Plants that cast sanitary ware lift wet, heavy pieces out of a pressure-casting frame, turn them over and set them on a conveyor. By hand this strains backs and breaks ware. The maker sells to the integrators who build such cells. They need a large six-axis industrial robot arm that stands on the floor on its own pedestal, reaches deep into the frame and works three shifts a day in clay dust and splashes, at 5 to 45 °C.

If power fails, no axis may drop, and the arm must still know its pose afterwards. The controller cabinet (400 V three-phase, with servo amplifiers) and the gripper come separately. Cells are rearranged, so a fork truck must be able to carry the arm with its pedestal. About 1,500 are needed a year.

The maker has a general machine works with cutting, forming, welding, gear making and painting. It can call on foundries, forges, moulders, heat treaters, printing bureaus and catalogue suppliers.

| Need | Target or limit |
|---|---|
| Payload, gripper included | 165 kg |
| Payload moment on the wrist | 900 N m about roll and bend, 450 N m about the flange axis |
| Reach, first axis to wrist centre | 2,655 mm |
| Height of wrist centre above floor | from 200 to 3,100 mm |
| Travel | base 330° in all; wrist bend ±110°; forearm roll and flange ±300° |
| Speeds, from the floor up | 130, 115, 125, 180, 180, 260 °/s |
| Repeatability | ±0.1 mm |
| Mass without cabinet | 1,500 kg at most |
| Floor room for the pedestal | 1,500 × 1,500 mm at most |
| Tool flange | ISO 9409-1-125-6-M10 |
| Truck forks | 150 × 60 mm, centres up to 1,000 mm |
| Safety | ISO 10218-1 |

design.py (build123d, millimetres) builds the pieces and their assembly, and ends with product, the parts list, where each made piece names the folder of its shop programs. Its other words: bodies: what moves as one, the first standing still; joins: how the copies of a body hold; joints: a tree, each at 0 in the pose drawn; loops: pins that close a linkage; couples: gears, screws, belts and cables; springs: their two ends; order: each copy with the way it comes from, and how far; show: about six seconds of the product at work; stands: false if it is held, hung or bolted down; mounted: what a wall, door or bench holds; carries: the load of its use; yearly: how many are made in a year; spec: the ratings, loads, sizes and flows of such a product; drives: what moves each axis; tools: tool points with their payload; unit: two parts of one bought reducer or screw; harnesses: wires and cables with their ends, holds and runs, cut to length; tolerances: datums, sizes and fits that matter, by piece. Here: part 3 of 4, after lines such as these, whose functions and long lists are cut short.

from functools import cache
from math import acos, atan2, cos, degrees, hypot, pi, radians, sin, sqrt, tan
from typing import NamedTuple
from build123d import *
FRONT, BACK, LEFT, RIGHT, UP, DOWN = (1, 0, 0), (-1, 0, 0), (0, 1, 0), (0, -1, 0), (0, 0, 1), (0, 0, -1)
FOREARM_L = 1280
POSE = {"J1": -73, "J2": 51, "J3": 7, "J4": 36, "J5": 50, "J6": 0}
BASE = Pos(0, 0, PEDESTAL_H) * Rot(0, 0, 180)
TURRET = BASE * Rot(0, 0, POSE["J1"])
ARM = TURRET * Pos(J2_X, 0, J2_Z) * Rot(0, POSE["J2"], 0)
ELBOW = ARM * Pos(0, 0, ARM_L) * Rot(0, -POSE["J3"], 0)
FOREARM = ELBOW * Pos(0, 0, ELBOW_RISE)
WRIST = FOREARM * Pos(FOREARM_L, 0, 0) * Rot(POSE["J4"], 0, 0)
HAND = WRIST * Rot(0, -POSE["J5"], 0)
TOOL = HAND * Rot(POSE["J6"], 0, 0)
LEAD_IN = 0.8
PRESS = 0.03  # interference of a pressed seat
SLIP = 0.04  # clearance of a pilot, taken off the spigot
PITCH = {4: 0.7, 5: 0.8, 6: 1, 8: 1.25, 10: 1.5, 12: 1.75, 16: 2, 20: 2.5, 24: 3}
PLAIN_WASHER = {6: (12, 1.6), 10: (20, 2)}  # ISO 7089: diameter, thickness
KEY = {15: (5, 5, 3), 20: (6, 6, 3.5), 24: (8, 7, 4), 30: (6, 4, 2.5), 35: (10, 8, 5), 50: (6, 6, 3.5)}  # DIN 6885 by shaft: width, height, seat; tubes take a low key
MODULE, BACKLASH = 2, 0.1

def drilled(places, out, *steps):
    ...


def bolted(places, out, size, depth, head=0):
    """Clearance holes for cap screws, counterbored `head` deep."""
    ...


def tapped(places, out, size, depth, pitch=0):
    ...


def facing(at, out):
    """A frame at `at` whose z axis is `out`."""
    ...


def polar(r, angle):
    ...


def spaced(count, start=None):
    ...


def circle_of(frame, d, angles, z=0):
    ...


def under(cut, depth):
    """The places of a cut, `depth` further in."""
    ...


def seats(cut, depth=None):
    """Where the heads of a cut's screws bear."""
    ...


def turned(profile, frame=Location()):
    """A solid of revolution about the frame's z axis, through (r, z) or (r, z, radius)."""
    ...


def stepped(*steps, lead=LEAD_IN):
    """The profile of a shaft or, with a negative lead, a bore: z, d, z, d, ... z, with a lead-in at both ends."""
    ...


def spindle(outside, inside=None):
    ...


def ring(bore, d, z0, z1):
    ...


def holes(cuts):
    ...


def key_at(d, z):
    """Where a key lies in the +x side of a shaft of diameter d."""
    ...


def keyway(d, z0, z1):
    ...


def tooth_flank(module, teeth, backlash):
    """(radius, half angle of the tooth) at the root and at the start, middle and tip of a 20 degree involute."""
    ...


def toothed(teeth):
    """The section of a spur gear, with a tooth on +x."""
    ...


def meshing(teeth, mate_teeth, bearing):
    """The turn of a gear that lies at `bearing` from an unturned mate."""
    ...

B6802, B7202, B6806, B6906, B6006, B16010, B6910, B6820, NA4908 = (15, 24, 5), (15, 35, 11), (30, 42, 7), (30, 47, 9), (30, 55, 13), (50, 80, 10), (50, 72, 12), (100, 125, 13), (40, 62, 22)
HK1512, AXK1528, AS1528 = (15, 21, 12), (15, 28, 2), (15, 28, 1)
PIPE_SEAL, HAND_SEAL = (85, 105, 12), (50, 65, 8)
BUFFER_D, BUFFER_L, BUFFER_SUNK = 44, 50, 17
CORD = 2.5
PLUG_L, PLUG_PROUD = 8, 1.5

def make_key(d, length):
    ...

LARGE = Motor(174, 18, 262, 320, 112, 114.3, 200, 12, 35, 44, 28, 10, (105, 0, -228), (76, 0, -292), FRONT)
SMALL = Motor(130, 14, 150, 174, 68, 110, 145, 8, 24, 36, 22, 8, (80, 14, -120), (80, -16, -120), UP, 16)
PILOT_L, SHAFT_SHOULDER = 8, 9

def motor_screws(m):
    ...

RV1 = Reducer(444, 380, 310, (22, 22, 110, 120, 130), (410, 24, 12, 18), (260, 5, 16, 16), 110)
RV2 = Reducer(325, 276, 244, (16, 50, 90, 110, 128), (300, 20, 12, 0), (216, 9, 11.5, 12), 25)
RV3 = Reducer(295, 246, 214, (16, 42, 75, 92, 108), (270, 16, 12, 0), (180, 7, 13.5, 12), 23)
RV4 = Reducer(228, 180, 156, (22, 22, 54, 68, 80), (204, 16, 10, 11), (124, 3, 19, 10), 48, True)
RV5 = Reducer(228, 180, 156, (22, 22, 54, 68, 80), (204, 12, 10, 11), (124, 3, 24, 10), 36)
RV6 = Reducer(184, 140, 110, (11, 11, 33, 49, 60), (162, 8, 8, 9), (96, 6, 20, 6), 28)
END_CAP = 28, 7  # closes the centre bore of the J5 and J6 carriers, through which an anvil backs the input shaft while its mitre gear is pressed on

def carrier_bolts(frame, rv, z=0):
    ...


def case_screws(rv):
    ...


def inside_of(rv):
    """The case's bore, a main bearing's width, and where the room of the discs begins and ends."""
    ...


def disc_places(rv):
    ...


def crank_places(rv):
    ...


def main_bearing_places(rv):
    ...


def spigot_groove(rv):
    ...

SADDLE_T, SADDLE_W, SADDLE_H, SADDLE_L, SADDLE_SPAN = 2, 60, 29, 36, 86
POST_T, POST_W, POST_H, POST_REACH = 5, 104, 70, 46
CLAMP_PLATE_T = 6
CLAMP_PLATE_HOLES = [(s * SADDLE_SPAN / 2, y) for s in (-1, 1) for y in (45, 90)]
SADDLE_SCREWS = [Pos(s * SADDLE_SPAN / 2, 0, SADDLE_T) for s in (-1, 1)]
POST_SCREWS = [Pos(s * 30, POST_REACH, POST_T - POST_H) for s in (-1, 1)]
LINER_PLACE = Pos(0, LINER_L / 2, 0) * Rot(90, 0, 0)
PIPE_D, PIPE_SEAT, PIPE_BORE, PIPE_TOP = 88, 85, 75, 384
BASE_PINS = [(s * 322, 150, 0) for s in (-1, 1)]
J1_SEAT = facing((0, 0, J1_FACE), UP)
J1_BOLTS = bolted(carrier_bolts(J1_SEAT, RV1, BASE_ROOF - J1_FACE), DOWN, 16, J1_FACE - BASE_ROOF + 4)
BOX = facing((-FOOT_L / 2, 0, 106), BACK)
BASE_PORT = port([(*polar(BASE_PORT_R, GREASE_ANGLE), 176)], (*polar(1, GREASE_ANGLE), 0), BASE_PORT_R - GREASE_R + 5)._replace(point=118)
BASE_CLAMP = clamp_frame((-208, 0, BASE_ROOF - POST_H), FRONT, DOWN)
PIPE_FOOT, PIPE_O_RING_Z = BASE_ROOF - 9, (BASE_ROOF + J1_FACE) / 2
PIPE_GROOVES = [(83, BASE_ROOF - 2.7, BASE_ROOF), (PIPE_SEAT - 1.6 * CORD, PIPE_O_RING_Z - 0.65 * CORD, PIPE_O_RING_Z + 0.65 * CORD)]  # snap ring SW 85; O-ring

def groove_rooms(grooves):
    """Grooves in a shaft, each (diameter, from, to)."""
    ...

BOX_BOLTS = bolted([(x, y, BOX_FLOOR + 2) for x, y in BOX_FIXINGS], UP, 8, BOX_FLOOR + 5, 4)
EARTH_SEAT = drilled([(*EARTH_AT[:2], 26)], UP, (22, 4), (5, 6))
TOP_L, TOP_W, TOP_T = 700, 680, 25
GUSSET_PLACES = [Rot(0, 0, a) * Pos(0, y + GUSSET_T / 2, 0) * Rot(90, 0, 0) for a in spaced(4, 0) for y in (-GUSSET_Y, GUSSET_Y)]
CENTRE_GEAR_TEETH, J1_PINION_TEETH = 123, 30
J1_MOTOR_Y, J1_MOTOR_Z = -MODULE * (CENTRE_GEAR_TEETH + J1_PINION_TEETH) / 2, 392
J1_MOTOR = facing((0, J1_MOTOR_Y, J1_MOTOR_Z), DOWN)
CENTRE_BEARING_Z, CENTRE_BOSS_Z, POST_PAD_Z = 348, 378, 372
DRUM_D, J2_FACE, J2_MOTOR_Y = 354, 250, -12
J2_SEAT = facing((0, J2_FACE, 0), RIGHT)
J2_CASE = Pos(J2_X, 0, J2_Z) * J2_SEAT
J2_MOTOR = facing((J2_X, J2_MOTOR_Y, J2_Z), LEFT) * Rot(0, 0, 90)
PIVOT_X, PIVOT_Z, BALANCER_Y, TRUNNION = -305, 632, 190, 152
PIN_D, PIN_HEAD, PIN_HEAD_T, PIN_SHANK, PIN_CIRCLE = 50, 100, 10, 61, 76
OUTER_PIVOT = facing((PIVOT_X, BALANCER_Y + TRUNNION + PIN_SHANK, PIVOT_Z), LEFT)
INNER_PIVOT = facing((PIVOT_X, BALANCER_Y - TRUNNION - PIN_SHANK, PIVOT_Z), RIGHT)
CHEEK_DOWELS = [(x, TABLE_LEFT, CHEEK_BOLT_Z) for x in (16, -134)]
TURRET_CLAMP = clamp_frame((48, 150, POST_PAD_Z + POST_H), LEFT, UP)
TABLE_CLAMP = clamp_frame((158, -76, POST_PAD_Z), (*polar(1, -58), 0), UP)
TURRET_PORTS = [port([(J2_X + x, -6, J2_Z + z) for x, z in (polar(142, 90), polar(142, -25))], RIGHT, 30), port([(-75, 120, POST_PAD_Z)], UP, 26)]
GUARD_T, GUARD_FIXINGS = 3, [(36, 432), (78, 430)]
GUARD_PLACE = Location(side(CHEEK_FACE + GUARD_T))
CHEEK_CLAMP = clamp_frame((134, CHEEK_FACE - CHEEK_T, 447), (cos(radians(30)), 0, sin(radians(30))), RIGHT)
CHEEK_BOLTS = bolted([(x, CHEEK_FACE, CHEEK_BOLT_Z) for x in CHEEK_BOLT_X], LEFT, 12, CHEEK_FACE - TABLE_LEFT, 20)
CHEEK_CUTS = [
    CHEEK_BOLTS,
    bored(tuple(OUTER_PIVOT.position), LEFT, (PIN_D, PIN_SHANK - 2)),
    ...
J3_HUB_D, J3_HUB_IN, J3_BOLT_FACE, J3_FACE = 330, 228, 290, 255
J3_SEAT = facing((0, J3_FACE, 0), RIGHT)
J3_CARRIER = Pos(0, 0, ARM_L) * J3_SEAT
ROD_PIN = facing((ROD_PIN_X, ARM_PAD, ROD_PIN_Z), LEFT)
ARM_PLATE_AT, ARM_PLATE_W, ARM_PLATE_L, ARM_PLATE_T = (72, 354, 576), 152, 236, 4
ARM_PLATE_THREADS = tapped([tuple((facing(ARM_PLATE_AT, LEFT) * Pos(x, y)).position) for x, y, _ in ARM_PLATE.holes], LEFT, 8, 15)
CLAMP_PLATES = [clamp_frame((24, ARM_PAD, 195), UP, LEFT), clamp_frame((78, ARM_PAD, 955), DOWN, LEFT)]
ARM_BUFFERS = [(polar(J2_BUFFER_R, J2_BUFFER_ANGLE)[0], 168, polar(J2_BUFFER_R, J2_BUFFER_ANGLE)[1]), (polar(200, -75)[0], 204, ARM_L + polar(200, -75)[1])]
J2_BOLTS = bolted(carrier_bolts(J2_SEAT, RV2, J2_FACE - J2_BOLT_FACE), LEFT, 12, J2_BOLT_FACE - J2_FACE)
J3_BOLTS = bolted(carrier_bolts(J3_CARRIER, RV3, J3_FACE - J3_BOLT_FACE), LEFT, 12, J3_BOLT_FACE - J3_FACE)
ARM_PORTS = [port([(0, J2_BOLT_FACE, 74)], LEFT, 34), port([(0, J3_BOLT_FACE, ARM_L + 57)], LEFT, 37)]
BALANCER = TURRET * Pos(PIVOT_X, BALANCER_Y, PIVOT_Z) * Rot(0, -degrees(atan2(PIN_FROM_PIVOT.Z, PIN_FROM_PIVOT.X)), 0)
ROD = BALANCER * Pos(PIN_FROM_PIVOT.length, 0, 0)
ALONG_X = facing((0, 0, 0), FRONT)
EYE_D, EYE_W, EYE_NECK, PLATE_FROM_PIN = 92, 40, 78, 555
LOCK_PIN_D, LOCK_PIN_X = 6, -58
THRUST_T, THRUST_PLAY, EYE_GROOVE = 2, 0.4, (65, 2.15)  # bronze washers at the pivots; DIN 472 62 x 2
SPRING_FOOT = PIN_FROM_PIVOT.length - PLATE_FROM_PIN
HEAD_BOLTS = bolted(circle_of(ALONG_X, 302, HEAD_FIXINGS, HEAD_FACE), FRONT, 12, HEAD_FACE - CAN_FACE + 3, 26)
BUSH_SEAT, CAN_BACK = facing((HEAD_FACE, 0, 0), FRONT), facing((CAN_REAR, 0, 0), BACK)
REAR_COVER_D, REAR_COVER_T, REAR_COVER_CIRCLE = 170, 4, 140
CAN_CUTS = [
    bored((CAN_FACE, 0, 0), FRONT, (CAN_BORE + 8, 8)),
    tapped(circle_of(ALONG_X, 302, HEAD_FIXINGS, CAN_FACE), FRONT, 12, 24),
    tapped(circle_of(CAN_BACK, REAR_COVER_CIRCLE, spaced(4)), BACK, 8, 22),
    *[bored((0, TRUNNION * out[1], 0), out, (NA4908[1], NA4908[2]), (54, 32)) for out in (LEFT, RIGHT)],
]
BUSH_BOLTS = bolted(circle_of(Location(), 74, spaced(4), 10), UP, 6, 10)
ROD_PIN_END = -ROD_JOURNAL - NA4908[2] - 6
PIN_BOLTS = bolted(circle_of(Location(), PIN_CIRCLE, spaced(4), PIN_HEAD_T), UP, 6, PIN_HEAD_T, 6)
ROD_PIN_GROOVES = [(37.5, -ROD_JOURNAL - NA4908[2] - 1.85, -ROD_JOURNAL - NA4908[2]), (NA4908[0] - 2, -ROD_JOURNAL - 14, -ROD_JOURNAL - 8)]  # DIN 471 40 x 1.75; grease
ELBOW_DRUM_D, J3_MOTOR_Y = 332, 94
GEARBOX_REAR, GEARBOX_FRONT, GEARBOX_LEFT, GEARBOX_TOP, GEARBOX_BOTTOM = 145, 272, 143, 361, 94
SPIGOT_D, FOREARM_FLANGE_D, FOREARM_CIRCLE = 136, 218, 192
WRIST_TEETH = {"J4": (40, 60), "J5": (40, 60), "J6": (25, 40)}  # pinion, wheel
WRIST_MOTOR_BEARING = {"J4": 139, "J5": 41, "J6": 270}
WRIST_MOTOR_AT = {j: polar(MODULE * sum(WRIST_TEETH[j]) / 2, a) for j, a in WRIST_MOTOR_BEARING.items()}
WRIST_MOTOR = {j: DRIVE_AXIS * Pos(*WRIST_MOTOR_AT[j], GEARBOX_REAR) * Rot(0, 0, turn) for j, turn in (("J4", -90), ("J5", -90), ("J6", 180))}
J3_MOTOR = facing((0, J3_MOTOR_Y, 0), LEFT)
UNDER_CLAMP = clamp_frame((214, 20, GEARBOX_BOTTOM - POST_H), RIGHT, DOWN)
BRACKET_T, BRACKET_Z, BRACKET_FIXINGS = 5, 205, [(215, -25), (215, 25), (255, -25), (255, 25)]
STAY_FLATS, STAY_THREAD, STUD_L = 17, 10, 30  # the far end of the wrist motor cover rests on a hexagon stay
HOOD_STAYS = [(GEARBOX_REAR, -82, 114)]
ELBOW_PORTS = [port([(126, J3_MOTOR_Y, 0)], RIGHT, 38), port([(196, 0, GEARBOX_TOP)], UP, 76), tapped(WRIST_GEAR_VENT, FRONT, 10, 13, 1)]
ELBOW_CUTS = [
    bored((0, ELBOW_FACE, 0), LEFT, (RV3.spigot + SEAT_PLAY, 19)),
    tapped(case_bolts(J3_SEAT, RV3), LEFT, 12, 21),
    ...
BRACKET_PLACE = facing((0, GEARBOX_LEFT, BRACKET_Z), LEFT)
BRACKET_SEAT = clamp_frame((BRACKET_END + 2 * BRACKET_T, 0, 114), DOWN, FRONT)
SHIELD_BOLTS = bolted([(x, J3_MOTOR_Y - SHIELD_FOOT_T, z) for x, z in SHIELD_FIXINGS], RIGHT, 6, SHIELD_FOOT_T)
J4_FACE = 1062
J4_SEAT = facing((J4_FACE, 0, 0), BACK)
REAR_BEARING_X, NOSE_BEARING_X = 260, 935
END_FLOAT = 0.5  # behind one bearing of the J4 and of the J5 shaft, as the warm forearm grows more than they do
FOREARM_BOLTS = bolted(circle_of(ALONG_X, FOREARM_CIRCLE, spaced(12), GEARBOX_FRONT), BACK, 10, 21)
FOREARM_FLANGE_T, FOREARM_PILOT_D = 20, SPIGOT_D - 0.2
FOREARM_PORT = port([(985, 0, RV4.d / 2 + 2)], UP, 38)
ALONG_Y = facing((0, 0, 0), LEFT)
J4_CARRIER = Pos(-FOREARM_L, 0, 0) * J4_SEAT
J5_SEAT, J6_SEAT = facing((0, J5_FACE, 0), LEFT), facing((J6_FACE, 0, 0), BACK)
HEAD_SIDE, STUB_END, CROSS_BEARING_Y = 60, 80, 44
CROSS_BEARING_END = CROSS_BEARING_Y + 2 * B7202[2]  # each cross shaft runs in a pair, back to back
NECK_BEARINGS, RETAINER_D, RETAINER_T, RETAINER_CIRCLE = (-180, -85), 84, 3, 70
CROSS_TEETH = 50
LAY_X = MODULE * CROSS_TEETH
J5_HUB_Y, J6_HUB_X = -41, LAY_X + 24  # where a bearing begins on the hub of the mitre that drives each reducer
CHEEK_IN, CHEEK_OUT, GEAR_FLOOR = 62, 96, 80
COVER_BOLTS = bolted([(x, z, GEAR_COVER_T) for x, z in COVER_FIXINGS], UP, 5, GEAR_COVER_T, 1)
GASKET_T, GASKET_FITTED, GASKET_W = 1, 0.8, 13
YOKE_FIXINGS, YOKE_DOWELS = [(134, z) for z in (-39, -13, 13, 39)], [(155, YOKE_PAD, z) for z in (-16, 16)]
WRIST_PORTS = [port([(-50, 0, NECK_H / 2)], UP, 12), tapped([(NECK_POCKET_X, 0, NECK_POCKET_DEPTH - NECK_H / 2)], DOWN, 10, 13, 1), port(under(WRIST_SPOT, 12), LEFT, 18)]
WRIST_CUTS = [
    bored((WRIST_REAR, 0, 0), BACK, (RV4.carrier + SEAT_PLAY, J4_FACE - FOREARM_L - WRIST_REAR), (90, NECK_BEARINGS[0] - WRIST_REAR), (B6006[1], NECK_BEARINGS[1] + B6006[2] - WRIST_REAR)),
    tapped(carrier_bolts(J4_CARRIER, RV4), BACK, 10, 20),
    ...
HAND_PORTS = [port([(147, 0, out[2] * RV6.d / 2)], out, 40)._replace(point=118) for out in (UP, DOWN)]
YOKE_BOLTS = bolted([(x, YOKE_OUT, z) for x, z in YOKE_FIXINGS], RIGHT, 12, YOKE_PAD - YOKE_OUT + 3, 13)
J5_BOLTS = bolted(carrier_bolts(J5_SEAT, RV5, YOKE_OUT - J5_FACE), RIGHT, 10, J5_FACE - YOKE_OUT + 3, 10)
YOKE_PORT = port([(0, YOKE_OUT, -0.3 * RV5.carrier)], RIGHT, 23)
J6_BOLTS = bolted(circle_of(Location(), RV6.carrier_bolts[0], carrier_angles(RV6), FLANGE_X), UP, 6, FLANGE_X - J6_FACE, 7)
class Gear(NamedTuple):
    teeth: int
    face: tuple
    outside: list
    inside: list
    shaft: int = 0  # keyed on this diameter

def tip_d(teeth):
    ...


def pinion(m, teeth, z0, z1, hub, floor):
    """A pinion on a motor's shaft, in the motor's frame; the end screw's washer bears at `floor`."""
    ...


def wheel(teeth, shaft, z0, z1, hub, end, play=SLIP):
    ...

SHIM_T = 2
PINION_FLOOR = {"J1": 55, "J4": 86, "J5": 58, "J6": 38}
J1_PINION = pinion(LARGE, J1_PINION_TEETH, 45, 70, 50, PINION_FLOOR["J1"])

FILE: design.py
J4_PINION = pinion(SMALL, WRIST_TEETH["J4"][0], 80, 98, 40, PINION_FLOOR["J4"])
J5_PINION = pinion(SMALL, WRIST_TEETH["J5"][0], 52, 70, 40, PINION_FLOOR["J5"])
J6_PINION = pinion(SMALL, WRIST_TEETH["J6"][0], 20, 38, 40, PINION_FLOOR["J6"])
J4_WHEEL = wheel(WRIST_TEETH["J4"][1], 50, 226, 243, 62, 258, -PRESS)
J5_WHEEL = wheel(WRIST_TEETH["J5"][1], 30, 198, 215, 44, 219)
J6_WHEEL = wheel(WRIST_TEETH["J6"][1], 15, 166, 183, 26, 188)
CROSS_GEAR = Gear(CROSS_TEETH, (82, 96), stepped(CROSS_BEARING_END + SHIM_T, 24, 82, tip_d(CROSS_TEETH), 96), stepped(CROSS_BEARING_END + SHIM_T, 15 + SLIP, 96, lead=-0.5), 15)
CENTRE_GEAR = Gear(CENTRE_GEAR_TEETH, (322, 345), stepped(322, tip_d(CENTRE_GEAR_TEETH), 345, 107, CENTRE_BEARING_Z, B6820[0], CENTRE_BEARING_Z + B6820[2]),
                   stepped(322, 144, 332, PIPE_D + 3, CENTRE_BEARING_Z + B6820[2], lead=-LEAD_IN))
CENTRE_GEAR_BOLTS = bolted(circle_of(Location(), 126, spaced(8), 345), UP, 6, 19, 7)
J4_SHAFT_FROM, J4_SHAFT_TO, J4_KEYS = 221, 975, (240, 964)
J4_TUBE = (54, 38)
J4_SHAFT_OUTSIDE = stepped(J4_SHAFT_FROM, 50, REAR_BEARING_X + B6910[2], J4_TUBE[0], NOSE_BEARING_X, 50, J4_SHAFT_TO)
J4_SHAFT_INSIDE = stepped(J4_SHAFT_FROM, B6806[1], J4_SHAFT_FROM + B6806[2] + END_FLOAT, J4_TUBE[1], J4_SHAFT_TO, lead=-0.5)
SMALL_MITRE, LARGE_MITRE = (2, 20, 9), (2.5, 28, 12)  # module, teeth, face
SMALL_MITRE_BACK = 38
J5_SHAFT_D, J5_SHAFT_BORE, J5_SHAFT_FROM, J5_KEYS = 30, 19.2, 190, (208.5, FOREARM_L - 62)
J5_SHAFT_TO = FOREARM_L - SMALL_MITRE_BACK - AXK1528[2] - 2 * AS1528[2]
NEEDLE_SEAT = 72  # two needle bearings carry the J6 shaft's overhung mitre, and a thrust cage takes its push
NEEDLE_X = (J5_SHAFT_TO - NEEDLE_SEAT, J5_SHAFT_TO - HK1512[2] - 0.5)
J6_SHAFT_D, J6_SHAFT_FROM, J6_SHAFT_TO, J6_KEYS = 15, 166.5, FOREARM_L - 18.5, (177.5, FOREARM_L - 29)
SHAFT_GROOVE = (29.2, J5_WHEEL.face[0] - 1.6, J5_WHEEL.face[0])  # snap ring SW 30; ground 0.1 shallower than its table
J4_SHAFT_GROOVE = (48.8, J4_WHEEL.face[0] - 1.6, J4_WHEEL.face[0])  # snap ring SW 50
STEADY_BUSH, STEADY_X = (J6_SHAFT_D + 0.06, 19, 15), (J5_SHAFT_FROM + J5_SHAFT_TO) / 2  # the J6 shaft runs to 2120 rpm; with this bush it whirls at 6600
STEADY_HOLE = drilled([(J5_SHAFT_D / 2, 0, STEADY_X)], FRONT, (3, 7))  # for the bush's retaining compound
J5_SHAFT_CUTS = [drilled([(0, 0, z)], out, seat)._replace(point=118) for z, out, seat in ((J5_SHAFT_FROM, DOWN, B6802[1:]), (J5_SHAFT_TO, UP, (HK1512[1], NEEDLE_SEAT)))]
J6_SHAFT_CUTS = [tapped([(0, 0, J6_SHAFT_FROM)], DOWN, 5, 12)]
KEY_L = {15: 14, 30: 18, 50: 18}
CROSS_SHAFT_OUTSIDE, CROSS_KEYS = stepped(18.5, 15, SMALL_MITRE_BACK, 20, CROSS_BEARING_Y, 15, 95.5), (28.5, 86)
CROSS_SHAFT_CUTS = [tapped([(0, 0, 95.5)], UP, 5, 12)]
SPACER_D, SPACER_BORE, SPACER_L = 36, 31, NECK_BEARINGS[1] - NECK_BEARINGS[0] - B6006[2]
SPACER_OUTSIDE, SPACER_INSIDE = stepped(0, SPACER_D, SPACER_L, lead=0.3), stepped(0, SPACER_BORE, SPACER_L, lead=-0.5)


def spur_gear(gear, cuts=()):
    z0, z1 = gear.face
    with BuildPart() as spur:
        add(spindle(gear.outside, gear.inside))
        with BuildSketch(Plane.XY.offset(z0)):
            Circle(tip_d(gear.teeth) / 2 + 1)
            add(toothed(gear.teeth), mode=Mode.SUBTRACT)
        extrude(amount=z1 - z0, mode=Mode.SUBTRACT)
        add(holes(cuts) or keyway(gear.shaft, gear.inside[0][1], gear.inside[-1][1]), mode=Mode.SUBTRACT)
    return spur.part


def make_centre_gear():
    return spur_gear(CENTRE_GEAR, [CENTRE_GEAR_BOLTS])


def make_j1_pinion():
    return spur_gear(J1_PINION)


def make_j4_pinion():
    return spur_gear(J4_PINION)


def make_j5_pinion():
    return spur_gear(J5_PINION)


def make_j6_pinion():
    return spur_gear(J6_PINION)


def make_j4_wheel():
    return spur_gear(J4_WHEEL)


def make_j5_wheel():
    return spur_gear(J5_WHEEL)


def make_j6_wheel():
    return spur_gear(J6_WHEEL)


def make_cross_gear():
    return spur_gear(CROSS_GEAR)


def keyed_shaft(blank, d, keys, cuts=()):
    with BuildPart() as shaft:
        add(blank)
        add([key_at(d, z) * make_key(d, KEY_L[d]) for z in keys] + holes(cuts), mode=Mode.SUBTRACT)
    return shaft.part


def make_j4_shaft():
    return keyed_shaft(spindle(J4_SHAFT_OUTSIDE, J4_SHAFT_INSIDE) - groove_rooms([J4_SHAFT_GROOVE]), 50, J4_KEYS)


def make_j5_shaft():
    return keyed_shaft(ring(J5_SHAFT_BORE, J5_SHAFT_D, J5_SHAFT_FROM, J5_SHAFT_TO) - groove_rooms([SHAFT_GROOVE]), J5_SHAFT_D, J5_KEYS, [*J5_SHAFT_CUTS, STEADY_HOLE])


def make_j6_shaft():
    return keyed_shaft(ring(0, J6_SHAFT_D, J6_SHAFT_FROM, J6_SHAFT_TO), J6_SHAFT_D, J6_KEYS, J6_SHAFT_CUTS)


def make_cross_shaft():
    return keyed_shaft(spindle(CROSS_SHAFT_OUTSIDE), 15, CROSS_KEYS, CROSS_SHAFT_CUTS)


def make_bearing_spacer():
    with BuildPart() as spacer:
        add(spindle(SPACER_OUTSIDE, SPACER_INSIDE))
    return spacer.part


def make_mitre_gear(size, bore, recess, hub, back, bevel=0.15):
    """A bought straight mitre gear; the apex of its cone is the origin, its hub lies toward +z and a tooth on +x."""
    module, teeth, face = size
    cone = module * teeth / sqrt(2)
    toe = 1 - face / cone
    at = lambda height, k=1: (k * (cone + height) / sqrt(2), k * (cone - height) / sqrt(2))
    root = -1.25 * module
    flank = tooth_flank(module, teeth * sqrt(2), 2 * BACKLASH)
    gap = [polar(r, 180 / teeth / sqrt(2) - half) for r, half in [flank[0], *flank[2:]]]
    gap.append((gap[-1][0] + 0.5, gap[-1][1] + 0.3))
    heel = [Vector(at(u - cone)[0], s * v, at(u - cone)[1]) for s in (1, -1) for u, v in gap[::s]]
    space = Solid.make_loft([Wire.make_polygon([p * k for p in heel]) for k in (toe - 0.03, 1.03)], ruled=True)
    rim = at(root - 0.8, toe)
    with BuildPart() as gear:
        add(turned([((bore - PRESS) / 2, recess), (rim[0], recess), rim, at(module, toe), at(module), at(root - 1), (hub / 2, max(at(root - 1)[1], recess + 4)), (hub / 2, back - bevel * hub), (0.59 * bore, back), ((bore - PRESS) / 2, back)]))
        add([Rot(0, 0, a) * space for a in spaced(teeth)] + [keyway(bore, recess, back)], mode=Mode.SUBTRACT)
    return gear.part


def make_j1_input():
    with BuildPart() as sleeve:
        add(spindle(stepped(inside_of(RV1)[3], RV1.sun, 130.5, 144 - SLIP, 142), stepped(inside_of(RV1)[3], PIPE_D + 3, 142, lead=-LEAD_IN)))
        add([Pos(x, y) * ring(0, 6, 130, 142) for x, y, _ in CENTRE_GEAR_BOLTS.places], mode=Mode.SUBTRACT)
    return sleeve.part


def make_j4_input():
    socket = J4_FACE - J4_SHAFT_TO
    with BuildPart() as sleeve:
        add(spindle(stepped(inside_of(RV4)[3], RV4.sun, 82, 68, socket + 23), stepped(inside_of(RV4)[3], 36, socket, 50 - PRESS, socket + 23, lead=-LEAD_IN)))
        add(keyway(50, socket, socket + 23), mode=Mode.SUBTRACT)
    return sleeve.part


def make_input_shaft(rv, d, shoulder, end):
    with BuildPart() as shaft:
        add(spindle(stepped(inside_of(rv)[3] - 3, 0.7 * rv.sun, inside_of(rv)[3] - 0.05, 0.6 * rv.sun, rv.levels[3] + 0.05, 0.7 * rv.sun, rv.levels[3] + 1, rv.sun, shoulder, d, end)))
        add(key_at(d, (shoulder + end) / 2) * make_key(d, end - shoulder - 3))
    return shaft.part


# ---------------------------------------------------------------- pieces
YELLOW, DARK, GREY, BLACK = "#e6cc12 paint", "#3c3e42 paint", "#b4b7b8 paint", "#1c1c1c paint"
IRON, DUCTILE, ALUMINIUM, MILD, SHEET = "cast iron", "ductile iron", "aluminium A356", "mild steel S235", "steel DC01"
GEAR_STEEL, ALLOY = "case-hardening steel 16MnCr5", "alloy steel 42CrMo4"
MADE = [
    (MILD, GREY, ["Anchor ring", "Column", "Gusset", "Pedestal top"]),
    ("structural steel S355", BLACK, ["Fork bar", "Fork pocket"]),
    (IRON, DARK, ["Base"]),
    (ALUMINIUM, DARK, ["Connector box"]),
    (MILD, DARK, ["Connector panel"]),
    (MILD, "blackened steel", ["Cable pipe", "Bearing retainer", "Bearing spacer"]),
    (DUCTILE, YELLOW, ["Turret", "Cheek", "Lower arm", "Balancer housing", "Balancer head", "Rod eye", "Elbow housing", "Wrist body", "Yoke"]),
    (ALUMINIUM, YELLOW, ["Forearm", "Hand housing", "Gear cover", "Wrist motor cover", "J3 motor cover"]),
    (SHEET, YELLOW, ["Cable saddle"]),
    (MILD, YELLOW, ["Clamp post", "Cable guard", "Elbow bracket", "Clamp plate", "Arm plate", "Balancer cover"]),
    ("rubber NBR", "black rubber", ["Trunk liner", "Branch liner", "Drop liner", "Cover gasket"]),
    ("free-cutting steel 11SMnPb30", "zinc steel", ["Short stay"]),
    (ALLOY, "chrome", ["Balancer rod"]),
    (ALLOY, "blackened steel", ["Pivot pin", "Rod pin", "J4 shaft", "Cross shaft"]),
    (ALLOY, "steel", ["J5 shaft", "J6 shaft"]),
    ("steel C45", "blackened steel", ["Spring plate", "Tool flange"]),
    ("phosphor bronze", "bronze", ["Guide bush"]),
    ("spring steel", "blackened steel", ["Outer spring", "Inner spring"]),
    (GEAR_STEEL, "steel", ["Centre gear", "J1 pinion", "J4 pinion", "J5 pinion", "J6 pinion", "J4 wheel", "J5 wheel", "J6 wheel", "Cross gear"]),
]
PIECES = {name: {"folder": name.lower().replace(" ", "_"), "material": material, "finish": finish} for material, finish, names in MADE for name in names}
MOTOR_DATA = {LARGE: ("Large", "AC servo motor 400 V 5 kW, 30 N m and 16 A at standstill, up to 4000 rpm, with brake and absolute encoder", 29000),
              SMALL: ("Small", "AC servo motor 400 V 2.5 kW, 12 N m and 7 A at standstill, up to 4000 rpm, with brake and absolute encoder", 11000)}
REDUCER_DATA = {  # ratio, rated N m, and the grams of input, carrier, case, a main bearing, a disc and a crankshaft
    "J1": (RV1, 36, 3136, (1500, 33000, 37000, 2300, 12000, 1400)),
    "J2": (RV2, 201, 4900, (750, 21000, 10000, 710, 6600, 1900)),
    "J3": (RV3, 185, 3724, (510, 14000, 7500, 540, 3900, 1200)),
    "J4": (RV4, 81, 1225, (550, 5700, 4100, 220, 820, 250)),
    "J5": (RV5, 81, 1225, (160, 6600, 4200, 220, 840, 340)),
    "J6": (RV6, 49, 600, (110, 2200, 2400, 150, 450, 120)),
}
RATIO = {joint: data[1] for joint, data in REDUCER_DATA.items()}
PLACES, BODIES, JOINS, UNITS = {}, {"base": []}, [], {}


def thread(d, start, end, pitch=0, male=False):
    return {"male": male, "d": d, "pitch": pitch or PITCH[d], "from": list(start), "to": list(end)}


def spot(frame, at=(0, 0, 0)):
    return [round(v, 4) for v in (frame * Pos(*at)).position]


def way(frame, direction=UP):
    return [round(v, 7) for v in (frame * Pos(*direction)).position - frame.position]


def fit(name, body, *places, **bought):
    """Sets copies of a piece on a body, and gives their names."""
    PIECES.setdefault(name, bought)
    before = len(PLACES.setdefault(name, []))
    PLACES[name] += places
    names = [f"{name}-{before + k + 1}" for k in range(len(places))]
    BODIES.setdefault(body, []).extend(names)
    return names


def put(names, frame=None, direction=UP, travel=100):
    return {"put": names, "from": way(frame, direction), "travel": travel} if frame else {"put": names}


def group(name, steps, frame, direction, travel):
    return [{"group": name, "steps": steps}, put([f"@{name}"], frame, direction, travel)]


def joined(names, other, how="press"):
    JOINS.extend([name, other, how] for name in names)
    return names


def screws(size, length, body, frame, heads, painted=False):
    name = f"{'Painted screw' if painted else 'Screw'} M{size}x{length}"
    names = fit(name, body, *[frame * head for head in heads], bought=f"ISO4762 M{size}x{length}", finish=YELLOW if painted else "blackened steel")
    return put(names, frame * heads[0], UP, length + 2)


def flange_screws(size, length, body, frame, heads):
    """Screws that are brought in from the side, one by one, toward the frame's z axis."""
    return [{"put": screws(size, length, body, frame, [head])["put"], "path": [way(frame * head, (0, 0, length + size + 3)), way(frame, (2 * head.position.X, 2 * head.position.Y, 0))]} for head in heads]


def washer(bore, d, t, body, place):
    return fit(f"Washer {bore}x{d}x{t}", body, place, bought=f"hardened washer {bore} x {d} x {t}", material="steel", finish="steel")


def dowels(d, length, body, frame, places, out, into):
    names = fit(f"Dowel {d}x{length}", body, *[frame * facing(at, out) * Pos(0, 0, -length / 2) for at in places], bought=f"ISO2338 {d}x{length}")
    return put(joined(names, into), frame, out, length)


def dowel_pair(d, length, body, frame, places, out, into):
    """A round dowel and a diamond pin, which takes up the scatter in their distance."""
    first, second = places
    seat = frame * Location(Plane(second, x_dir=Vector(second) - Vector(first), z_dir=out)) * Pos(0, 0, -length / 2)
    pin = fit(f"Diamond pin {d}x{length}", body, seat, bought=f"diamond locating pin {d} m6 / f7 x {length}, hardened", material="steel", finish="steel")
    return [dowels(d, length, body, frame, [first], out, into), put(joined(pin, into), frame, out, length)]


def cover_screws(size, length, cut):
    """The screws of a motor cover bear on washers, as the cover is left as cast."""
    d, t = PLAIN_WASHER[size]
    washers = fit(f"Washer M{size}", "forearm", *[ELBOW * seat for seat in seats(cut)], bought=f"ISO7089 M{size}")
    return [put(washers, ELBOW, cut.out, 10), screws(size, length, "forearm", ELBOW, seats(cut, -t))]


def key(d, body, shaft, z, along=0):
    name = "x".join(map(str, (*KEY[d][:2], KEY_L[d])))
    names = fit(f"Key {name}", body, shaft * key_at(d, z), bought=f"parallel key DIN6885 A {name}", material="steel", finish="steel")
    return {"put": names, "path": [way(shaft, (5, 0, 0)), way(shaft, (0, 0, along))]} if along else put(names, shaft, FRONT, 5)


def bearing(number, place, outer, inner):
    """Both rings of a bearing; outer and inner are (body, the copy that the ring is pressed to or None)."""
    kind = {"NA4908": "needle roller bearing with an oil hole in its inner ring", "7202": "angular contact ball bearing"}.get(number, "deep-groove ball bearing")
    sold_as = f"{kind} {number}" + ("-2RS" if number in ("6802", "6806", "6910") else "")  # sealed ones keep the grease out of the forearm
    sold_as += ", 40 deg, matched for pairs with clearance" if number == "7202" else " C3"  # both rings sit tight
    names = []
    for part, (body, seat) in (("outer", outer), ("inner", inner)):
        copy = fit(f"Bearing {number} {part} ring", body, place, bought=sold_as, material="bearing steel", finish="ground steel")
        names += joined(copy, seat) if seat else copy
    return names


def lip_seal(name, size, body, place, into):
    return joined(fit(name, body, place, bought="rotary shaft seal {} x {} x {}, type A, nbr".format(*size), material="rubber NBR", finish="black rubber"), into)


def end_cap(joint, body, carrier):
    cap = fit("End cap", body, carrier * Pos(0, 0, 1), bought="sealing end cap {} x {}, nbr on steel".format(*END_CAP), material="rubber NBR", finish="black rubber")
    return put(joined(cap, f"{joint} reducer carrier-1"), carrier, DOWN, 15)


def circlip(name, sold_as, body, place, on):
    return joined(fit(name, body, place, bought=sold_as, material="spring steel", finish="blackened steel", flexible=True), on, "snap")


def o_ring(name, bore, body, place):
    return fit(name, body, place, bought=f"ORING {bore}x{CORD}", material="rubber NBR", finish="black rubber")


def stays(name, places, out):
    feet = [ELBOW * facing(at, out) for at in places]
    studs = fit("Stud", "forearm", *[foot * Pos(0, 0, STUD_L / 2) for foot in feet], bought=f"ISO4026 M{STAY_THREAD}x{STUD_L}")
    return [put(studs, ELBOW, out, 20), put(fit(name, "forearm", *feet), ELBOW, out, 20)]


def plugs(body, frame, cut):
    names = fit("Grease plug", body, *[frame * seat for seat in seats(cut)], bought="taper screw plug DIN906 M10x1", material="steel", finish="blackened steel", threads=[thread(10, (0, 0, PLUG_PROUD), (0, 0, PLUG_PROUD - PLUG_L), 1, True)])
    return put(names, frame, cut.out, 12)


def motor(joint, m, body, frame, rotor):
    size, sold_as, grams = MOTOR_DATA[m]
    part = lambda name, on, places, share, material, finish, **more: fit(f"{size} motor {name}", on, *places, bought=sold_as, material=material, finish=finish, grams=round(share * grams), **more)
    names = part("stator", body, [frame], 0.22, "aluminium", "black paint")
    names += part("rotor", f"{joint} rotor", [rotor], 0.25, "steel", "steel", threads=[thread(m.end_thread, (0, 0, m.shaft_end), (0, 0, m.shaft_end - 26))])
    UNITS[f"{joint} motor"] = names[:]
    names += part("winding", body, [frame], 0.39, "copper", "copper") + part("brake", body, [frame], 0.1, "steel", "zinc steel")
    names += part("bearing", body, [frame, frame * Pos(0, 0, 22 - m.body)], 0.012, "bearing steel", "ground steel")
    names += part("encoder cap", body, [frame], 0.012, "PBT-GF30", "#c8201a plastic") + part("encoder board", body, [frame], 0.003, "FR4", "green plastic")
    return put(names + part("O-ring", body, [frame * Pos(0, 0, PILOT_L / 2)], 0.0002, "rubber NBR", "black rubber"), frame, DOWN, m.shaft_end + 10)


def reducer_part(joint, name, body, frame, places, grams, finish="steel", material="alloy steel", **more):
    rv, ratio, torque, _ = REDUCER_DATA[joint]
    sold_as = f"two-stage cycloidal reducer {ratio}:1, {torque} N m, {'hollow' if rv in (RV1, RV4) else 'solid'}, with main bearings"
    return fit(f"{joint} reducer {name}", body, *[frame * at for at in places], bought=sold_as, material=material, finish=finish, **more, **({"grams": grams} if grams else {}))


def reducer_input(joint, body, frame, **more):
    return reducer_part(joint, "input", body, frame, [Location()], REDUCER_DATA[joint][3][0], **more)

def reducer(joint, case, carrier):
    """A reducer without its input gear; case and carrier are (body, frame)."""
    rv, _, _, grams = REDUCER_DATA[joint]
    size, here = rv.carrier_bolts[3], [Location()]
    names = reducer_part(joint, "carrier", *carrier, here, grams[1], threads=[] if rv.through else [thread(size, at, (*at[:2], 2.2 * size)) for at in carrier_bolts(Location(), rv)])
    names += reducer_part(joint, "case", *case, here, grams[2], YELLOW if rv in (RV2, RV3) else BLACK)
    names += reducer_part(joint, "main bearing", *case, main_bearing_places(rv), grams[3], "ground steel")
    names += reducer_part(joint, "disc", *carrier, disc_places(rv), grams[4]) + reducer_part(joint, "crankshaft", *carrier, crank_places(rv), grams[5])
    names += reducer_part(joint, "input bearing", *carrier, here, None, "ground steel") if rv in (RV5, RV6) else []
    return names + [name for part, at in (("seal", here), ("O-ring", [spigot_groove(rv)])) for name in reducer_part(joint, part, *case, at, None, "black rubber", "rubber NBR")]


def direct_motor(joint, body, frame, reach, length):
    """A motor with the reducer's input gear on its shaft; the reducer's face lies `reach` from its flange."""
    rv, rotor = REDUCER_DATA[joint][0], f"{joint} rotor"
    steps = [motor(joint, LARGE, body, frame, frame), put(reducer_input(joint, rotor, frame * facing((0, 0, reach), DOWN)), frame, UP, 50),
             screws(LARGE.end_thread, length, rotor, frame, [Pos(0, 0, reach - rv.levels[3])])]
    return [*group(f"{joint} motor", steps, frame, DOWN, reach), screws(LARGE.bolt, 35, body, frame, motor_screws(LARGE))]


def post(body, saddle):
    return [put(fit("Clamp post", body, saddle * Pos(0, 0, -POST_T)), saddle, UP, 10), screws(8, 16, body, saddle, POST_SCREWS)]


def clamp(body, frame, liner):
    saddle = fit("Cable saddle", body, frame * Pos(0, 0, SADDLE_H))
    lined = [put(saddle), put(joined(fit(liner, body, frame * LINER_PLACE), saddle[0], "glue"), frame, DOWN, 32)]
    return [*group(f"lined {saddle[0]}", lined, frame, UP, 30), screws(5, 8, body, frame, SADDLE_SCREWS, True)]


def mitre(name, size, body, place, shaft):
    bore = {"J5 drive mitre": 30, "J5 driven mitre": 20}.get(name, 15)
    return joined(fit(name, body, place, bought=f"mitre gear, module {size[0]}, {size[1]} teeth, hardened, bore {bore} ground and keyed, hub ground", material="alloy steel", finish="steel"), shaft)


def cross_shaft(body, frame, housing, k):
    """A short shaft of the J6 train with its bearings, pushed into its mitre gear from outside."""
    steps = [put(fit("Cross shaft", body, frame)), key(15, body, frame, CROSS_KEYS[0]),
             *[put(bearing("7202", frame * Pos(0, 0, z), housing, (body, f"Cross shaft-{k}")), frame, UP, 55) for z in (CROSS_BEARING_Y, CROSS_BEARING_Y + B7202[2])]]
    clip = circlip("Bore circlip", "bore circlip DIN 472 35 x 1.5, groove 37 x 1.6", housing[0], frame * Pos(0, 0, CROSS_BEARING_END), housing[1])
    return [*group(body, steps, frame, UP, 90), put(clip, frame, UP, 45)]


def cross_gear(body, frame, gear_body):
    top = CROSS_GEAR.face[1]
    return [put(washer(15, 18, SHIM_T, body, frame * Pos(0, 0, CROSS_BEARING_END)), frame, UP, 45), key(15, body, frame, CROSS_KEYS[1], 45),
            put(fit("Cross gear", gear_body, frame), frame, UP, 45),
            put(washer(5, 22, 2, body, frame * Pos(0, 0, top)), frame, UP, 15), screws(5, 12, body, frame, [Pos(0, 0, top + 2)])]


def geared_motor(joint, m, body, frame, rotor, washer_size, length):
    seat = PINION_FLOOR[joint]
    steps = [motor(joint, m, body, frame, rotor), put(fit(f"{joint} pinion", f"{joint} rotor", rotor), rotor, UP, 80),
             put(washer(*washer_size, f"{joint} rotor", rotor * Pos(0, 0, seat)), rotor, UP, 20), screws(m.end_thread, length, f"{joint} rotor", rotor, [Pos(0, 0, seat + washer_size[2])])]
    return [*group(f"{joint} motor", steps, frame, DOWN, 115), screws(m.bolt, 35 if m == LARGE else 25, body, frame, motor_screws(m))]


def nipple(body, seat):
    names = fit("Grease nipple", body, seat, bought="cone-head lubricating nipple M10x1", material="steel", finish="zinc steel", threads=[thread(10, (0, 0, 0), (0, 0, -5.5), 1, True)])
    return put(names, seat, UP, 10)


def pivot_pin(frame):
    thrust = fit("Thrust washer", "turret", frame * Pos(0, 0, THRUST_PLAY - PIN_SHANK), bought="bronze thrust washer 40 x 60 x 2", material="phosphor bronze", finish="bronze")
    return [put(thrust, TURRET, UP, 90), put(fit("Pivot pin", "turret", frame), frame, UP, 90), screws(6, 16, "turret", frame, seats(PIN_BOLTS)), nipple("turret", frame * Pos(0, 0, PIN_HEAD_T))]


def thrust_race(body, x):
    return fit("Thrust race AS1528", body, SHAFTS * Pos(0, 0, x), bought="axial bearing washer AS1528, 15 x 28 x 1, hardened", material="bearing steel", finish="ground steel")


def rear_wheel(joint, d, shim_d, gear, key_x):
    body = "J4 input" if joint == "J4" else f"{joint} shaft"
    wheel_copy = joined(fit("J4 wheel", body, SHAFTS), "J4 shaft-1") if joint == "J4" else fit(f"{joint} wheel", f"{joint} wheel", SHAFTS)
    return [put(washer(d, shim_d, SHIM_T, body, SHAFTS * Pos(0, 0, gear.outside[-1][1])), SHAFTS, DOWN, 110), key(d, body, SHAFTS, key_x), put(wheel_copy, SHAFTS, DOWN, 110)]


# ---------------------------------------------------------------- places and order of assembly
SHAFTS = FOREARM * ALONG_X
J5_INPUT = WRIST * Rot(0, POSE["J4"] + 180 / LARGE_MITRE[1], 0)
CROSS_TURN = POSE["J5"] - POSE["J4"] + 180 / SMALL_MITRE[1]
LAY_TURN = 180 / CROSS_TEETH - CROSS_TURN
CROSS, LAY = HAND * Rot(0, CROSS_TURN, 0) * ALONG_Y, HAND * Pos(LAY_X, 0, 0) * Rot(0, LAY_TURN, 0) * ALONG_Y
J6_INPUT = HAND * Rot(180 / SMALL_MITRE[1] - LAY_TURN, 0, 0)
GEAR_COVER = HAND * facing((0, CHEEK_OUT + GASKET_FITTED, 0), LEFT)
DRIVE_MITRES = FOREARM * facing((FOREARM_L, 0, 0), BACK)
J1_ROTOR = TURRET * Pos(0, J1_MOTOR_Y, J1_MOTOR_Z) * meshing(J1_PINION_TEETH, CENTRE_GEAR_TEETH, -90) * facing((0, 0, 0), DOWN)
WRIST_ROTOR = {j: SHAFTS * Pos(*WRIST_MOTOR_AT[j], GEARBOX_REAR) * meshing(*WRIST_TEETH[j], WRIST_MOTOR_BEARING[j]) for j in WRIST_TEETH}
CLAMPS = {
    "base": ("base", BASE * BASE_CLAMP * Rot(0, 0, 180), "Trunk liner"),
    "turret": ("turret", TURRET * TURRET_CLAMP, "Trunk liner"),
    "table": ("turret", TURRET * TABLE_CLAMP, "Drop liner"),
    "cheek": ("turret", TURRET * CHEEK_CLAMP, "Branch liner"),
    "shoulder": ("lower arm", ARM * CLAMP_PLATES[0] * Pos(0, 0, CLAMP_PLATE_T) * Rot(0, 0, 180), "Branch liner"),
    "arm": ("lower arm", ARM * CLAMP_PLATES[1] * Pos(0, 0, CLAMP_PLATE_T), "Branch liner"),
    "elbow": ("forearm", ELBOW * BRACKET_PLACE * BRACKET_SEAT, "Branch liner"),
    "gearbox": ("forearm", ELBOW * UNDER_CLAMP, "Branch liner"),
}
FLOOR = Location()

long_shafts = [
    put(fit("J5 shaft", "J5 shaft", SHAFTS)),
    put(bearing("6006", WRIST * facing((NECK_BEARINGS[0], 0, 0), FRONT), ("wrist", "Wrist body-1"), ("J5 shaft", "J5 shaft-1")), SHAFTS, UP, 150),
    put(fit("Bearing spacer", "J5 shaft", WRIST * facing((NECK_BEARINGS[0] + B6006[2], 0, 0), FRONT)), SHAFTS, UP, 140),
    put(bearing("6006", WRIST * facing((NECK_BEARINGS[1], 0, 0), FRONT), ("wrist", "Wrist body-1"), ("J5 shaft", "J5 shaft-1")), SHAFTS, UP, 60),
    key(30, "J5 shaft", SHAFTS, J5_KEYS[1]),
    put(joined(fit("Steady bush", "J5 shaft", SHAFTS * Pos(0, 0, STEADY_X - STEADY_BUSH[2] / 2), bought="sintered bronze bush 15 x 19 x 15", material="sintered bronze", finish="bronze"), "J5 shaft-1", "glue"), SHAFTS, UP, 550),
    *[put(joined(fit("Needle bearing HK1512", "J5 shaft", SHAFTS * Pos(0, 0, x), bought="drawn cup needle bearing HK1512, 15 x 21 x 12", material="bearing steel", finish="steel", grams=11), "J5 shaft-1"), SHAFTS, UP, 80)
      for x in NEEDLE_X],
    put(fit("J6 shaft", "J6 shaft", SHAFTS), SHAFTS, UP, 1100),
    put(bearing("6802", SHAFTS * Pos(0, 0, J5_SHAFT_FROM), ("J5 shaft", "J5 shaft-1"), ("J6 shaft", "J6 shaft-1")), SHAFTS, DOWN, 35),
    put(thrust_race("J5 shaft", J5_SHAFT_TO), SHAFTS, UP, 35),
    put(fit("Thrust cage AXK1528", "J6 shaft", SHAFTS * Pos(0, 0, J5_SHAFT_TO + AS1528[2]), bought="axial needle roller cage AXK1528, 15 x 28 x 2", material="bearing steel", finish="steel", grams=4), SHAFTS, UP, 35),
    put(thrust_race("J6 shaft", J5_SHAFT_TO + AS1528[2] + AXK1528[2]), SHAFTS, UP, 35),
    key(15, "J6 shaft", SHAFTS, J6_KEYS[1]),
]
wrist = [
    put(fit("Wrist body", "wrist", WRIST)),
    {"put": mitre("J5 drive mitre", LARGE_MITRE, "J5 shaft", DRIVE_MITRES, "J5 shaft-1"), "path": [way(WRIST, move) for move in ((40, 0, 0), (0, -130, 0))]},
    put(mitre("J6 mitre", SMALL_MITRE, "J6 cross shaft", CROSS, "Cross shaft-1"), WRIST, RIGHT, 130),
    {"put": mitre("J6 mitre", SMALL_MITRE, "J6 shaft", DRIVE_MITRES, "J6 shaft-1"), "path": [way(WRIST, move) for move in ((0, -8, 0), (24, -6, 0), (0, -110, 0))]},
    *cross_shaft("J6 cross shaft", CROSS, ("wrist", "Wrist body-1"), 1),
    *group("long shafts", long_shafts, WRIST, BACK, 230),
    put(fit("Bearing retainer", "wrist", WRIST * facing((NECK_BEARINGS[0], 0, 0), BACK)), WRIST, BACK, 950),
    screws(5, 12, "wrist", WRIST, seats(WRIST_CUTS[2], -RETAINER_T)),
    put(reducer("J4", ("forearm", FOREARM * J4_SEAT), ("wrist", WRIST * J4_CARRIER)), WRIST, BACK, 910),
    screws(10, 85, "wrist", WRIST, seats(WRIST_CUTS[1], -RV4.levels[3])),
    *group("J5 reducer", [put(reducer("J5", ("wrist", WRIST * J5_SEAT), ("hand", HAND * J5_SEAT)) + reducer_input("J5", "J5 input", J5_INPUT * J5_SEAT)),
                          *group("J5 input gear", [put(mitre("J5 driven mitre", LARGE_MITRE, "J5 input", J5_INPUT * facing((0, 0, 0), RIGHT), "J5 reducer input-1")),
                                                   put(bearing("16010", WRIST * facing((0, J5_HUB_Y, 0), RIGHT), ("wrist", "Wrist body-1"), ("J5 input", "J5 driven mitre-1")), WRIST, RIGHT, 15)], WRIST, LEFT, 30),
                          end_cap("J5", "hand", HAND * J5_SEAT)], WRIST, RIGHT, 70),
    screws(10, 40, "wrist", WRIST * J5_SEAT, case_screws(RV5)),
    *[plugs("wrist", WRIST, cut) for cut in WRIST_PORTS],
    *group("hand", [
        put(fit("Hand housing", "hand", HAND)),
        {"put": mitre("J6 mitre", SMALL_MITRE, "J6 lay shaft", LAY, "Cross shaft-2"), "path": [way(HAND, move) for move in ((0, -23, 0), (100, 0, 0))]},
        *cross_shaft("J6 lay shaft", LAY, ("hand", "Hand housing-1"), 2),
        *cross_gear("J6 lay shaft", LAY, "J6 lay shaft"),
        put(lip_seal("Hand seal", HAND_SEAL, "hand", HAND * facing((0, CHEEK_IN, 0), LEFT), "Hand housing-1"), HAND, RIGHT, 20),
        *group("J6 reducer", [put(reducer("J6", ("hand", HAND * J6_SEAT), ("flange", TOOL * J6_SEAT * Rot(0, 0, 60))) + reducer_input("J6", "J6 input", J6_INPUT * J6_SEAT)),
                              *group("J6 input gear", [put(mitre("J6 mitre", SMALL_MITRE, "J6 input", J6_INPUT * facing((LAY_X, 0, 0), FRONT), "J6 reducer input-1")),
                                                       put(bearing("6906", HAND * facing((J6_HUB_X, 0, 0), FRONT), ("hand", "Hand housing-1"), ("J6 input", "J6 mitre-4")), HAND, FRONT, 15)], HAND, BACK, 30),
                              end_cap("J6", "flange", TOOL * J6_SEAT)], HAND, FRONT, 70),
        screws(8, 30, "hand", HAND * J6_SEAT, case_screws(RV6)),
        put(fit("Tool flange", "flange", TOOL * ALONG_X), HAND, FRONT, 20),
        screws(6, 18, "flange", TOOL * ALONG_X, seats(J6_BOLTS)),
        *dowel_pair(8, 20, "hand", HAND, YOKE_DOWELS, RIGHT, "Hand housing-1"),
        *[plugs("hand", HAND, cut) for cut in HAND_PORTS],
    ], HAND, LEFT, 220),
    put(bearing("16010", HAND * facing((0, STUB_END - B16010[2], 0), LEFT), ("hand", "Hand housing-1"), ("wrist", "Wrist body-1")), HAND, LEFT, 40),
    *cross_gear("J6 cross shaft", CROSS, "J6 cross gear"),
    put(fit("Cover gasket", "hand", HAND * facing((0, CHEEK_OUT, 0), LEFT)), HAND, LEFT, 20),
    put(fit("Gear cover", "hand", GEAR_COVER), HAND, LEFT, 20),
    screws(5, 12, "hand", GEAR_COVER, seats(COVER_BOLTS), True),
    put(fit("Yoke", "hand", HAND), HAND, RIGHT, 40),
    screws(10, 25, "hand", HAND, seats(J5_BOLTS)),
    screws(12, 55, "hand", HAND, seats(YOKE_BOLTS)),
    plugs("hand", HAND, YOKE_PORT),
]
forearm = [
    put(fit("Forearm", "forearm", FOREARM)),
    put(bearing("6910", SHAFTS * Pos(0, 0, REAR_BEARING_X), ("forearm", "Forearm-1"), ("J4 input", "J4 shaft-1")), SHAFTS, DOWN, 20),
    put(fit("J4 shaft", "J4 input", SHAFTS), SHAFTS, UP, 800),
    put(bearing("6910", SHAFTS * Pos(0, 0, NOSE_BEARING_X), ("forearm", "Forearm-1"), ("J4 input", "J4 shaft-1")), SHAFTS, UP, 80),
    put(washer(50, 57, 5, "J4 input", SHAFTS * Pos(0, 0, NOSE_BEARING_X + B6910[2])), SHAFTS, UP, 80),
    key(50, "J4 input", SHAFTS, J4_KEYS[1], 70),
    put(joined(reducer_input("J4", "J4 input", FOREARM * J4_SEAT), "J4 shaft-1"), SHAFTS, UP, 80),
    put(bearing("6806", SHAFTS * Pos(0, 0, J4_SHAFT_FROM), ("J4 input", "J4 shaft-1"), ("J5 shaft", "J5 shaft-1")), SHAFTS, DOWN, 15),
    *rear_wheel("J4", 50, 57, J4_WHEEL, J4_KEYS[0]),
    put(circlip("J4 snap ring", "shaft snap ring SW 50 x 1.5, groove 48.8 x 1.6", "J4 input", SHAFTS * Pos(0, 0, J4_SHAFT_GROOVE[1]), "J4 shaft-1"), SHAFTS, DOWN, 15),
    *group("wrist", wrist, FOREARM, FRONT, 860),
    *flange_screws(10, 40, "forearm", FOREARM * J4_SEAT, case_screws(RV4)),
    *rear_wheel("J5", 30, 34, J5_WHEEL, J5_KEYS[0]),
    put(circlip("Shaft circlip", "shaft snap ring SW 30 x 1.5, groove 29.2 x 1.6", "J5 shaft", SHAFTS * Pos(0, 0, SHAFT_GROOVE[1]), "J5 shaft-1"), SHAFTS, DOWN, 40),
    *rear_wheel("J6", 15, 18, J6_WHEEL, J6_KEYS[0]),
    put(washer(5, 22, 2, "J6 shaft", FOREARM * facing((J6_WHEEL.face[0], 0, 0), BACK)), FOREARM, BACK, 10),
    screws(5, 12, "J6 shaft", FOREARM, [facing((J6_WHEEL.face[0] - 2, 0, 0), BACK)]),
    plugs("forearm", FOREARM, FOREARM_PORT),
]
elbow = [
    put(fit("Elbow housing", "forearm", ELBOW)),
    put(reducer("J3", ("forearm", ELBOW * J3_SEAT), ("lower arm", ARM * J3_CARRIER)), ELBOW, LEFT, 150),
    screws(12, 50, "forearm", ELBOW * J3_SEAT, case_screws(RV3)),
    *direct_motor("J3", "forearm", ELBOW * J3_MOTOR, J3_FACE - J3_MOTOR_Y, 40),
    dowels(8, 20, "forearm", ELBOW, ELBOW_CUTS[8].places, FRONT, "Elbow housing-1"),
    put(o_ring("Forearm O-ring", SPIGOT_D, "forearm", SHAFTS * Pos(0, 0, GEARBOX_FRONT - 0.4 * CORD)), ELBOW, FRONT, 20),
    *group("forearm", forearm, ELBOW, FRONT, 130),
    *[screws(10, 35, "forearm", FOREARM, [facing(at, FRONT)], True) for at in under(FOREARM_BOLTS, FOREARM_FLANGE_T)],
    *geared_motor("J6", SMALL, "forearm", ELBOW * WRIST_MOTOR["J6"], WRIST_ROTOR["J6"], (8, 32, 3), 25),
    *geared_motor("J5", SMALL, "forearm", ELBOW * WRIST_MOTOR["J5"], WRIST_ROTOR["J5"], (8, 32, 3), 45),
    *geared_motor("J4", SMALL, "forearm", ELBOW * WRIST_MOTOR["J4"], WRIST_ROTOR["J4"], (8, 32, 3), 70),
    *[plugs("forearm", ELBOW, cut) for cut in ELBOW_PORTS],
    put(fit("J3 motor cover", "forearm", ELBOW), ELBOW, RIGHT, 340),
    *cover_screws(6, 18, SHIELD_BOLTS),
    *stays("Short stay", HOOD_STAYS, BACK),
    *post("forearm", ELBOW * UNDER_CLAMP),
    put(fit("Elbow bracket", "forearm", ELBOW * BRACKET_PLACE), ELBOW, LEFT, 20),
    screws(8, 16, "forearm", ELBOW, seats(ELBOW_CUTS[2], -BRACKET_T), True),
]
balancer = [
    put(fit("Balancer head", "balancer", BALANCER)),
    put(fit("Guide bush", "balancer", BALANCER * BUSH_SEAT), BALANCER, FRONT, 120),
    screws(6, 20, "balancer", BALANCER * BUSH_SEAT, seats(BUSH_BOLTS)),
    put(fit("Balancer rod", "rod", ROD * ALONG_X), BALANCER, FRONT, 430),
    put(fit("Rod eye", "rod", ROD), BALANCER, FRONT, 35),
    put(joined(fit("Lock pin", "rod", ROD * facing((LOCK_PIN_X, -EYE_W / 2, 0), LEFT), bought="slotted spring pin ISO 8752 6 x 40", material="spring steel", finish="blackened steel"), "Rod eye-1"), ROD, LEFT, 45),
    put(fit("Inner spring", "balancer", BALANCER * facing((SPRING_FOOT, 0, 0), FRONT)), BALANCER, BACK, 400),
    put(fit("Outer spring", "balancer", BALANCER * facing((SPRING_FOOT, 0, 0), FRONT)), BALANCER, BACK, 400),
    put(fit("Spring plate", "rod", ROD * facing((-PLATE_FROM_PIN, 0, 0), FRONT)), BALANCER, BACK, 60),
    put(fit("Rod nut", "rod", ROD * facing((-PLATE_FROM_PIN - 20, 0, 0), BACK), bought="ISO10511 M24x2"), BALANCER, BACK, 35),
    put(fit("Balancer housing", "balancer", BALANCER), BALANCER, BACK, 340),
    screws(12, 70, "balancer", BALANCER, seats(HEAD_BOLTS)),
    put(fit("Balancer cover", "balancer", BALANCER * CAN_BACK), BALANCER, BACK, 10),
    screws(8, 16, "balancer", BALANCER, seats(CAN_CUTS[2], -REAR_COVER_T), True),
    *[put(bearing("NA4908", BALANCER * facing((0, (TRUNNION - NA4908[2]) * out[1], 0), out), ("balancer", "Balancer housing-1"), ("turret", f"Pivot pin-{k}")), BALANCER, out, 30) for k, out in ((1, RIGHT), (2, LEFT))],
    put(bearing("NA4908", ROD * facing((0, -NA4908[2] / 2, 0), LEFT), ("rod", "Rod eye-1"), ("lower arm", "Rod pin-1")), ROD, LEFT, 40),
    put(circlip("Eye circlip", "bore circlip DIN 472 62 x 2, groove 65 x 2.15", "rod", ROD * facing((0, NA4908[2] / 2, 0), LEFT), "Rod eye-1"), ROD, LEFT, 20),
]
pedestal = [
    put(fit("Anchor ring", "base", FLOOR)),
    put(joined(fit("Column", "base", FLOOR), "Anchor ring-1", "weld"), FLOOR, UP, 20),
    put(joined(fit("Pedestal top", "base", BASE * Pos(0, 0, -TOP_T)), "Column-1", "weld"), FLOOR, UP, 20),
    *[put(joined(joined(joined(fit("Gusset", "base", place), "Column-1", "weld"), "Pedestal top-1", "weld"), "Anchor ring-1", "weld"), place, FRONT, 200) for place in GUSSET_PLACES],
    dowels(20, 30, "base", BASE, BASE_PINS, UP, "Pedestal top-1"),
]
robot = [
    put(fit("Turret", "turret", TURRET)),
    *group("J1 reducer", [
        put(reducer("J1", ("turret", TURRET * J1_SEAT), ("base", BASE * J1_SEAT))
            + reducer_input("J1", "J1 input", TURRET * J1_SEAT, threads=[thread(6, (x, y, 142), (x, y, 130.5)) for x, y, _ in CENTRE_GEAR_BOLTS.places])),
        put(fit("Centre gear", "J1 input", TURRET), TURRET, UP, 20),
        screws(6, 16, "J1 input", TURRET, seats(CENTRE_GEAR_BOLTS)),
        put(bearing("6820", TURRET * Pos(0, 0, CENTRE_BEARING_Z), ("turret", "Turret-1"), ("J1 input", "Centre gear-1")), TURRET, UP, 20),
    ], TURRET, DOWN, 80),
    screws(12, 90, "turret", TURRET * J1_SEAT, case_screws(RV1)),
    *group("base", [
        put(fit("Base", "base", BASE)),
        *group("pipe", [put(joined(fit("Cable pipe", "base", BASE), "Base-1")), put(o_ring("Pipe O-ring", 81, "base", BASE * Pos(0, 0, PIPE_O_RING_Z)), BASE, DOWN, 30)], BASE, UP, 60),
        put(circlip("Pipe circlip", "shaft snap ring SW 85 x 2.5, groove 83 x 2.7", "base", BASE * Pos(0, 0, PIPE_GROOVES[0][1]), "Cable pipe-1"), BASE, DOWN, 20),
        plugs("base", BASE, BASE_PORT),
        put(fit("Connector box", "base", BASE * BOX), BASE, BACK, 20),
        screws(8, 20, "base", BASE * BOX, seats(BOX_BOLTS)),
        screws(6, 10, "base", BASE * BOX, seats(EARTH_SEAT)),
    ], BASE, DOWN, 210),
    screws(16, 60, "base", BASE, seats(J1_BOLTS)),
    put(lip_seal("Pipe seal", PIPE_SEAL, "turret", TURRET * facing((0, 0, CENTRE_BOSS_Z), DOWN), "Turret-1"), TURRET, UP, 30),
    *post("base", BASE * BASE_CLAMP),
    *post("turret", TURRET * TURRET_CLAMP),
    *[plugs("turret", TURRET, cut) for cut in TURRET_PORTS],
    *geared_motor("J1", LARGE, "turret", TURRET * J1_MOTOR, J1_ROTOR, (10, 43, 4), 35),
    put(reducer("J2", ("turret", TURRET * J2_CASE), ("lower arm", ARM * J2_SEAT)), TURRET, LEFT, 180),
    screws(12, 60, "turret", TURRET * J2_CASE, case_screws(RV2)),
    *direct_motor("J2", "turret", TURRET * J2_MOTOR, J2_FACE - J2_MOTOR_Y, 130),
    *group("lower arm", [
        put(fit("Lower arm", "lower arm", ARM)),
        put(fit("Buffer", "lower arm", *[ARM * facing(at, RIGHT) for at in ARM_BUFFERS], bought="polyurethane stop buffer 44 x 50 on a steel sleeve", material="rubber", finish="black rubber", grams=160), ARM, RIGHT, 20),
        screws(16, 60, "lower arm", ARM, [facing(at, RIGHT) * Pos(0, 0, BUFFER_L - BUFFER_SUNK) for at in ARM_BUFFERS]),
        put(fit("Clamp plate", "lower arm", *[ARM * plate for plate in CLAMP_PLATES]), ARM, LEFT, 20),
        screws(8, 14, "lower arm", ARM, [plate * Pos(*at, CLAMP_PLATE_T) for plate in CLAMP_PLATES for at in CLAMP_PLATE_HOLES], True),
        *[plugs("lower arm", ARM, cut) for cut in ARM_PORTS],
    ], ARM, LEFT, 160),
    screws(12, 55, "lower arm", ARM, seats(J2_BOLTS)),
    *group("elbow", elbow, ARM, RIGHT, 200),
    screws(12, 55, "lower arm", ARM, seats(J3_BOLTS)),
    *dowel_pair(16, 30, "turret", TURRET, CHEEK_DOWELS, LEFT, "Turret-1"),
    put(fit("Cheek", "turret", TURRET), TURRET, LEFT, 160),
    screws(12, 160, "turret", TURRET, seats(CHEEK_BOLTS), True),
    *[step for place in CLAMPS.values() for step in clamp(*place)],
    # The balancer is closed in a press and pinned with the lower arm upright, and the needle bearings' inner rings come on their pins
    *group("balancer", balancer, BALANCER, UP, 400),
    *group("rod pin", [put(fit("Rod pin", "lower arm", ARM * ROD_PIN)), nipple("lower arm", ARM * ROD_PIN * facing((0, 0, ROD_PIN_END), DOWN))], ARM, LEFT, 175),
    screws(6, 16, "lower arm", ARM * ROD_PIN, seats(PIN_BOLTS)),
    put(circlip("Pin circlip", "shaft circlip DIN 471 40 x 1.75, groove 37.5 x 1.85", "lower arm", ARM * ROD_PIN * Pos(0, 0, ROD_PIN_GROOVES[0][1]), "Rod pin-1"), ARM, RIGHT, 15),
    *pivot_pin(TURRET * INNER_PIVOT),
    *pivot_pin(TURRET * OUTER_PIVOT),
    put(fit("Cable guard", "turret", TURRET * GUARD_PLACE), TURRET, LEFT, 130),
    screws(8, 16, "turret", TURRET, seats(CHEEK_CUTS[3], -GUARD_T)),
    put(fit("Arm plate", "lower arm", ARM * facing(ARM_PLATE_AT, LEFT)), ARM, LEFT, 20),
    screws(8, 16, "lower arm", ARM, seats(ARM_PLATE_THREADS, -ARM_PLATE_T), True),
    put(fit("Wrist motor cover", "forearm", ELBOW), ELBOW, UP, 280),
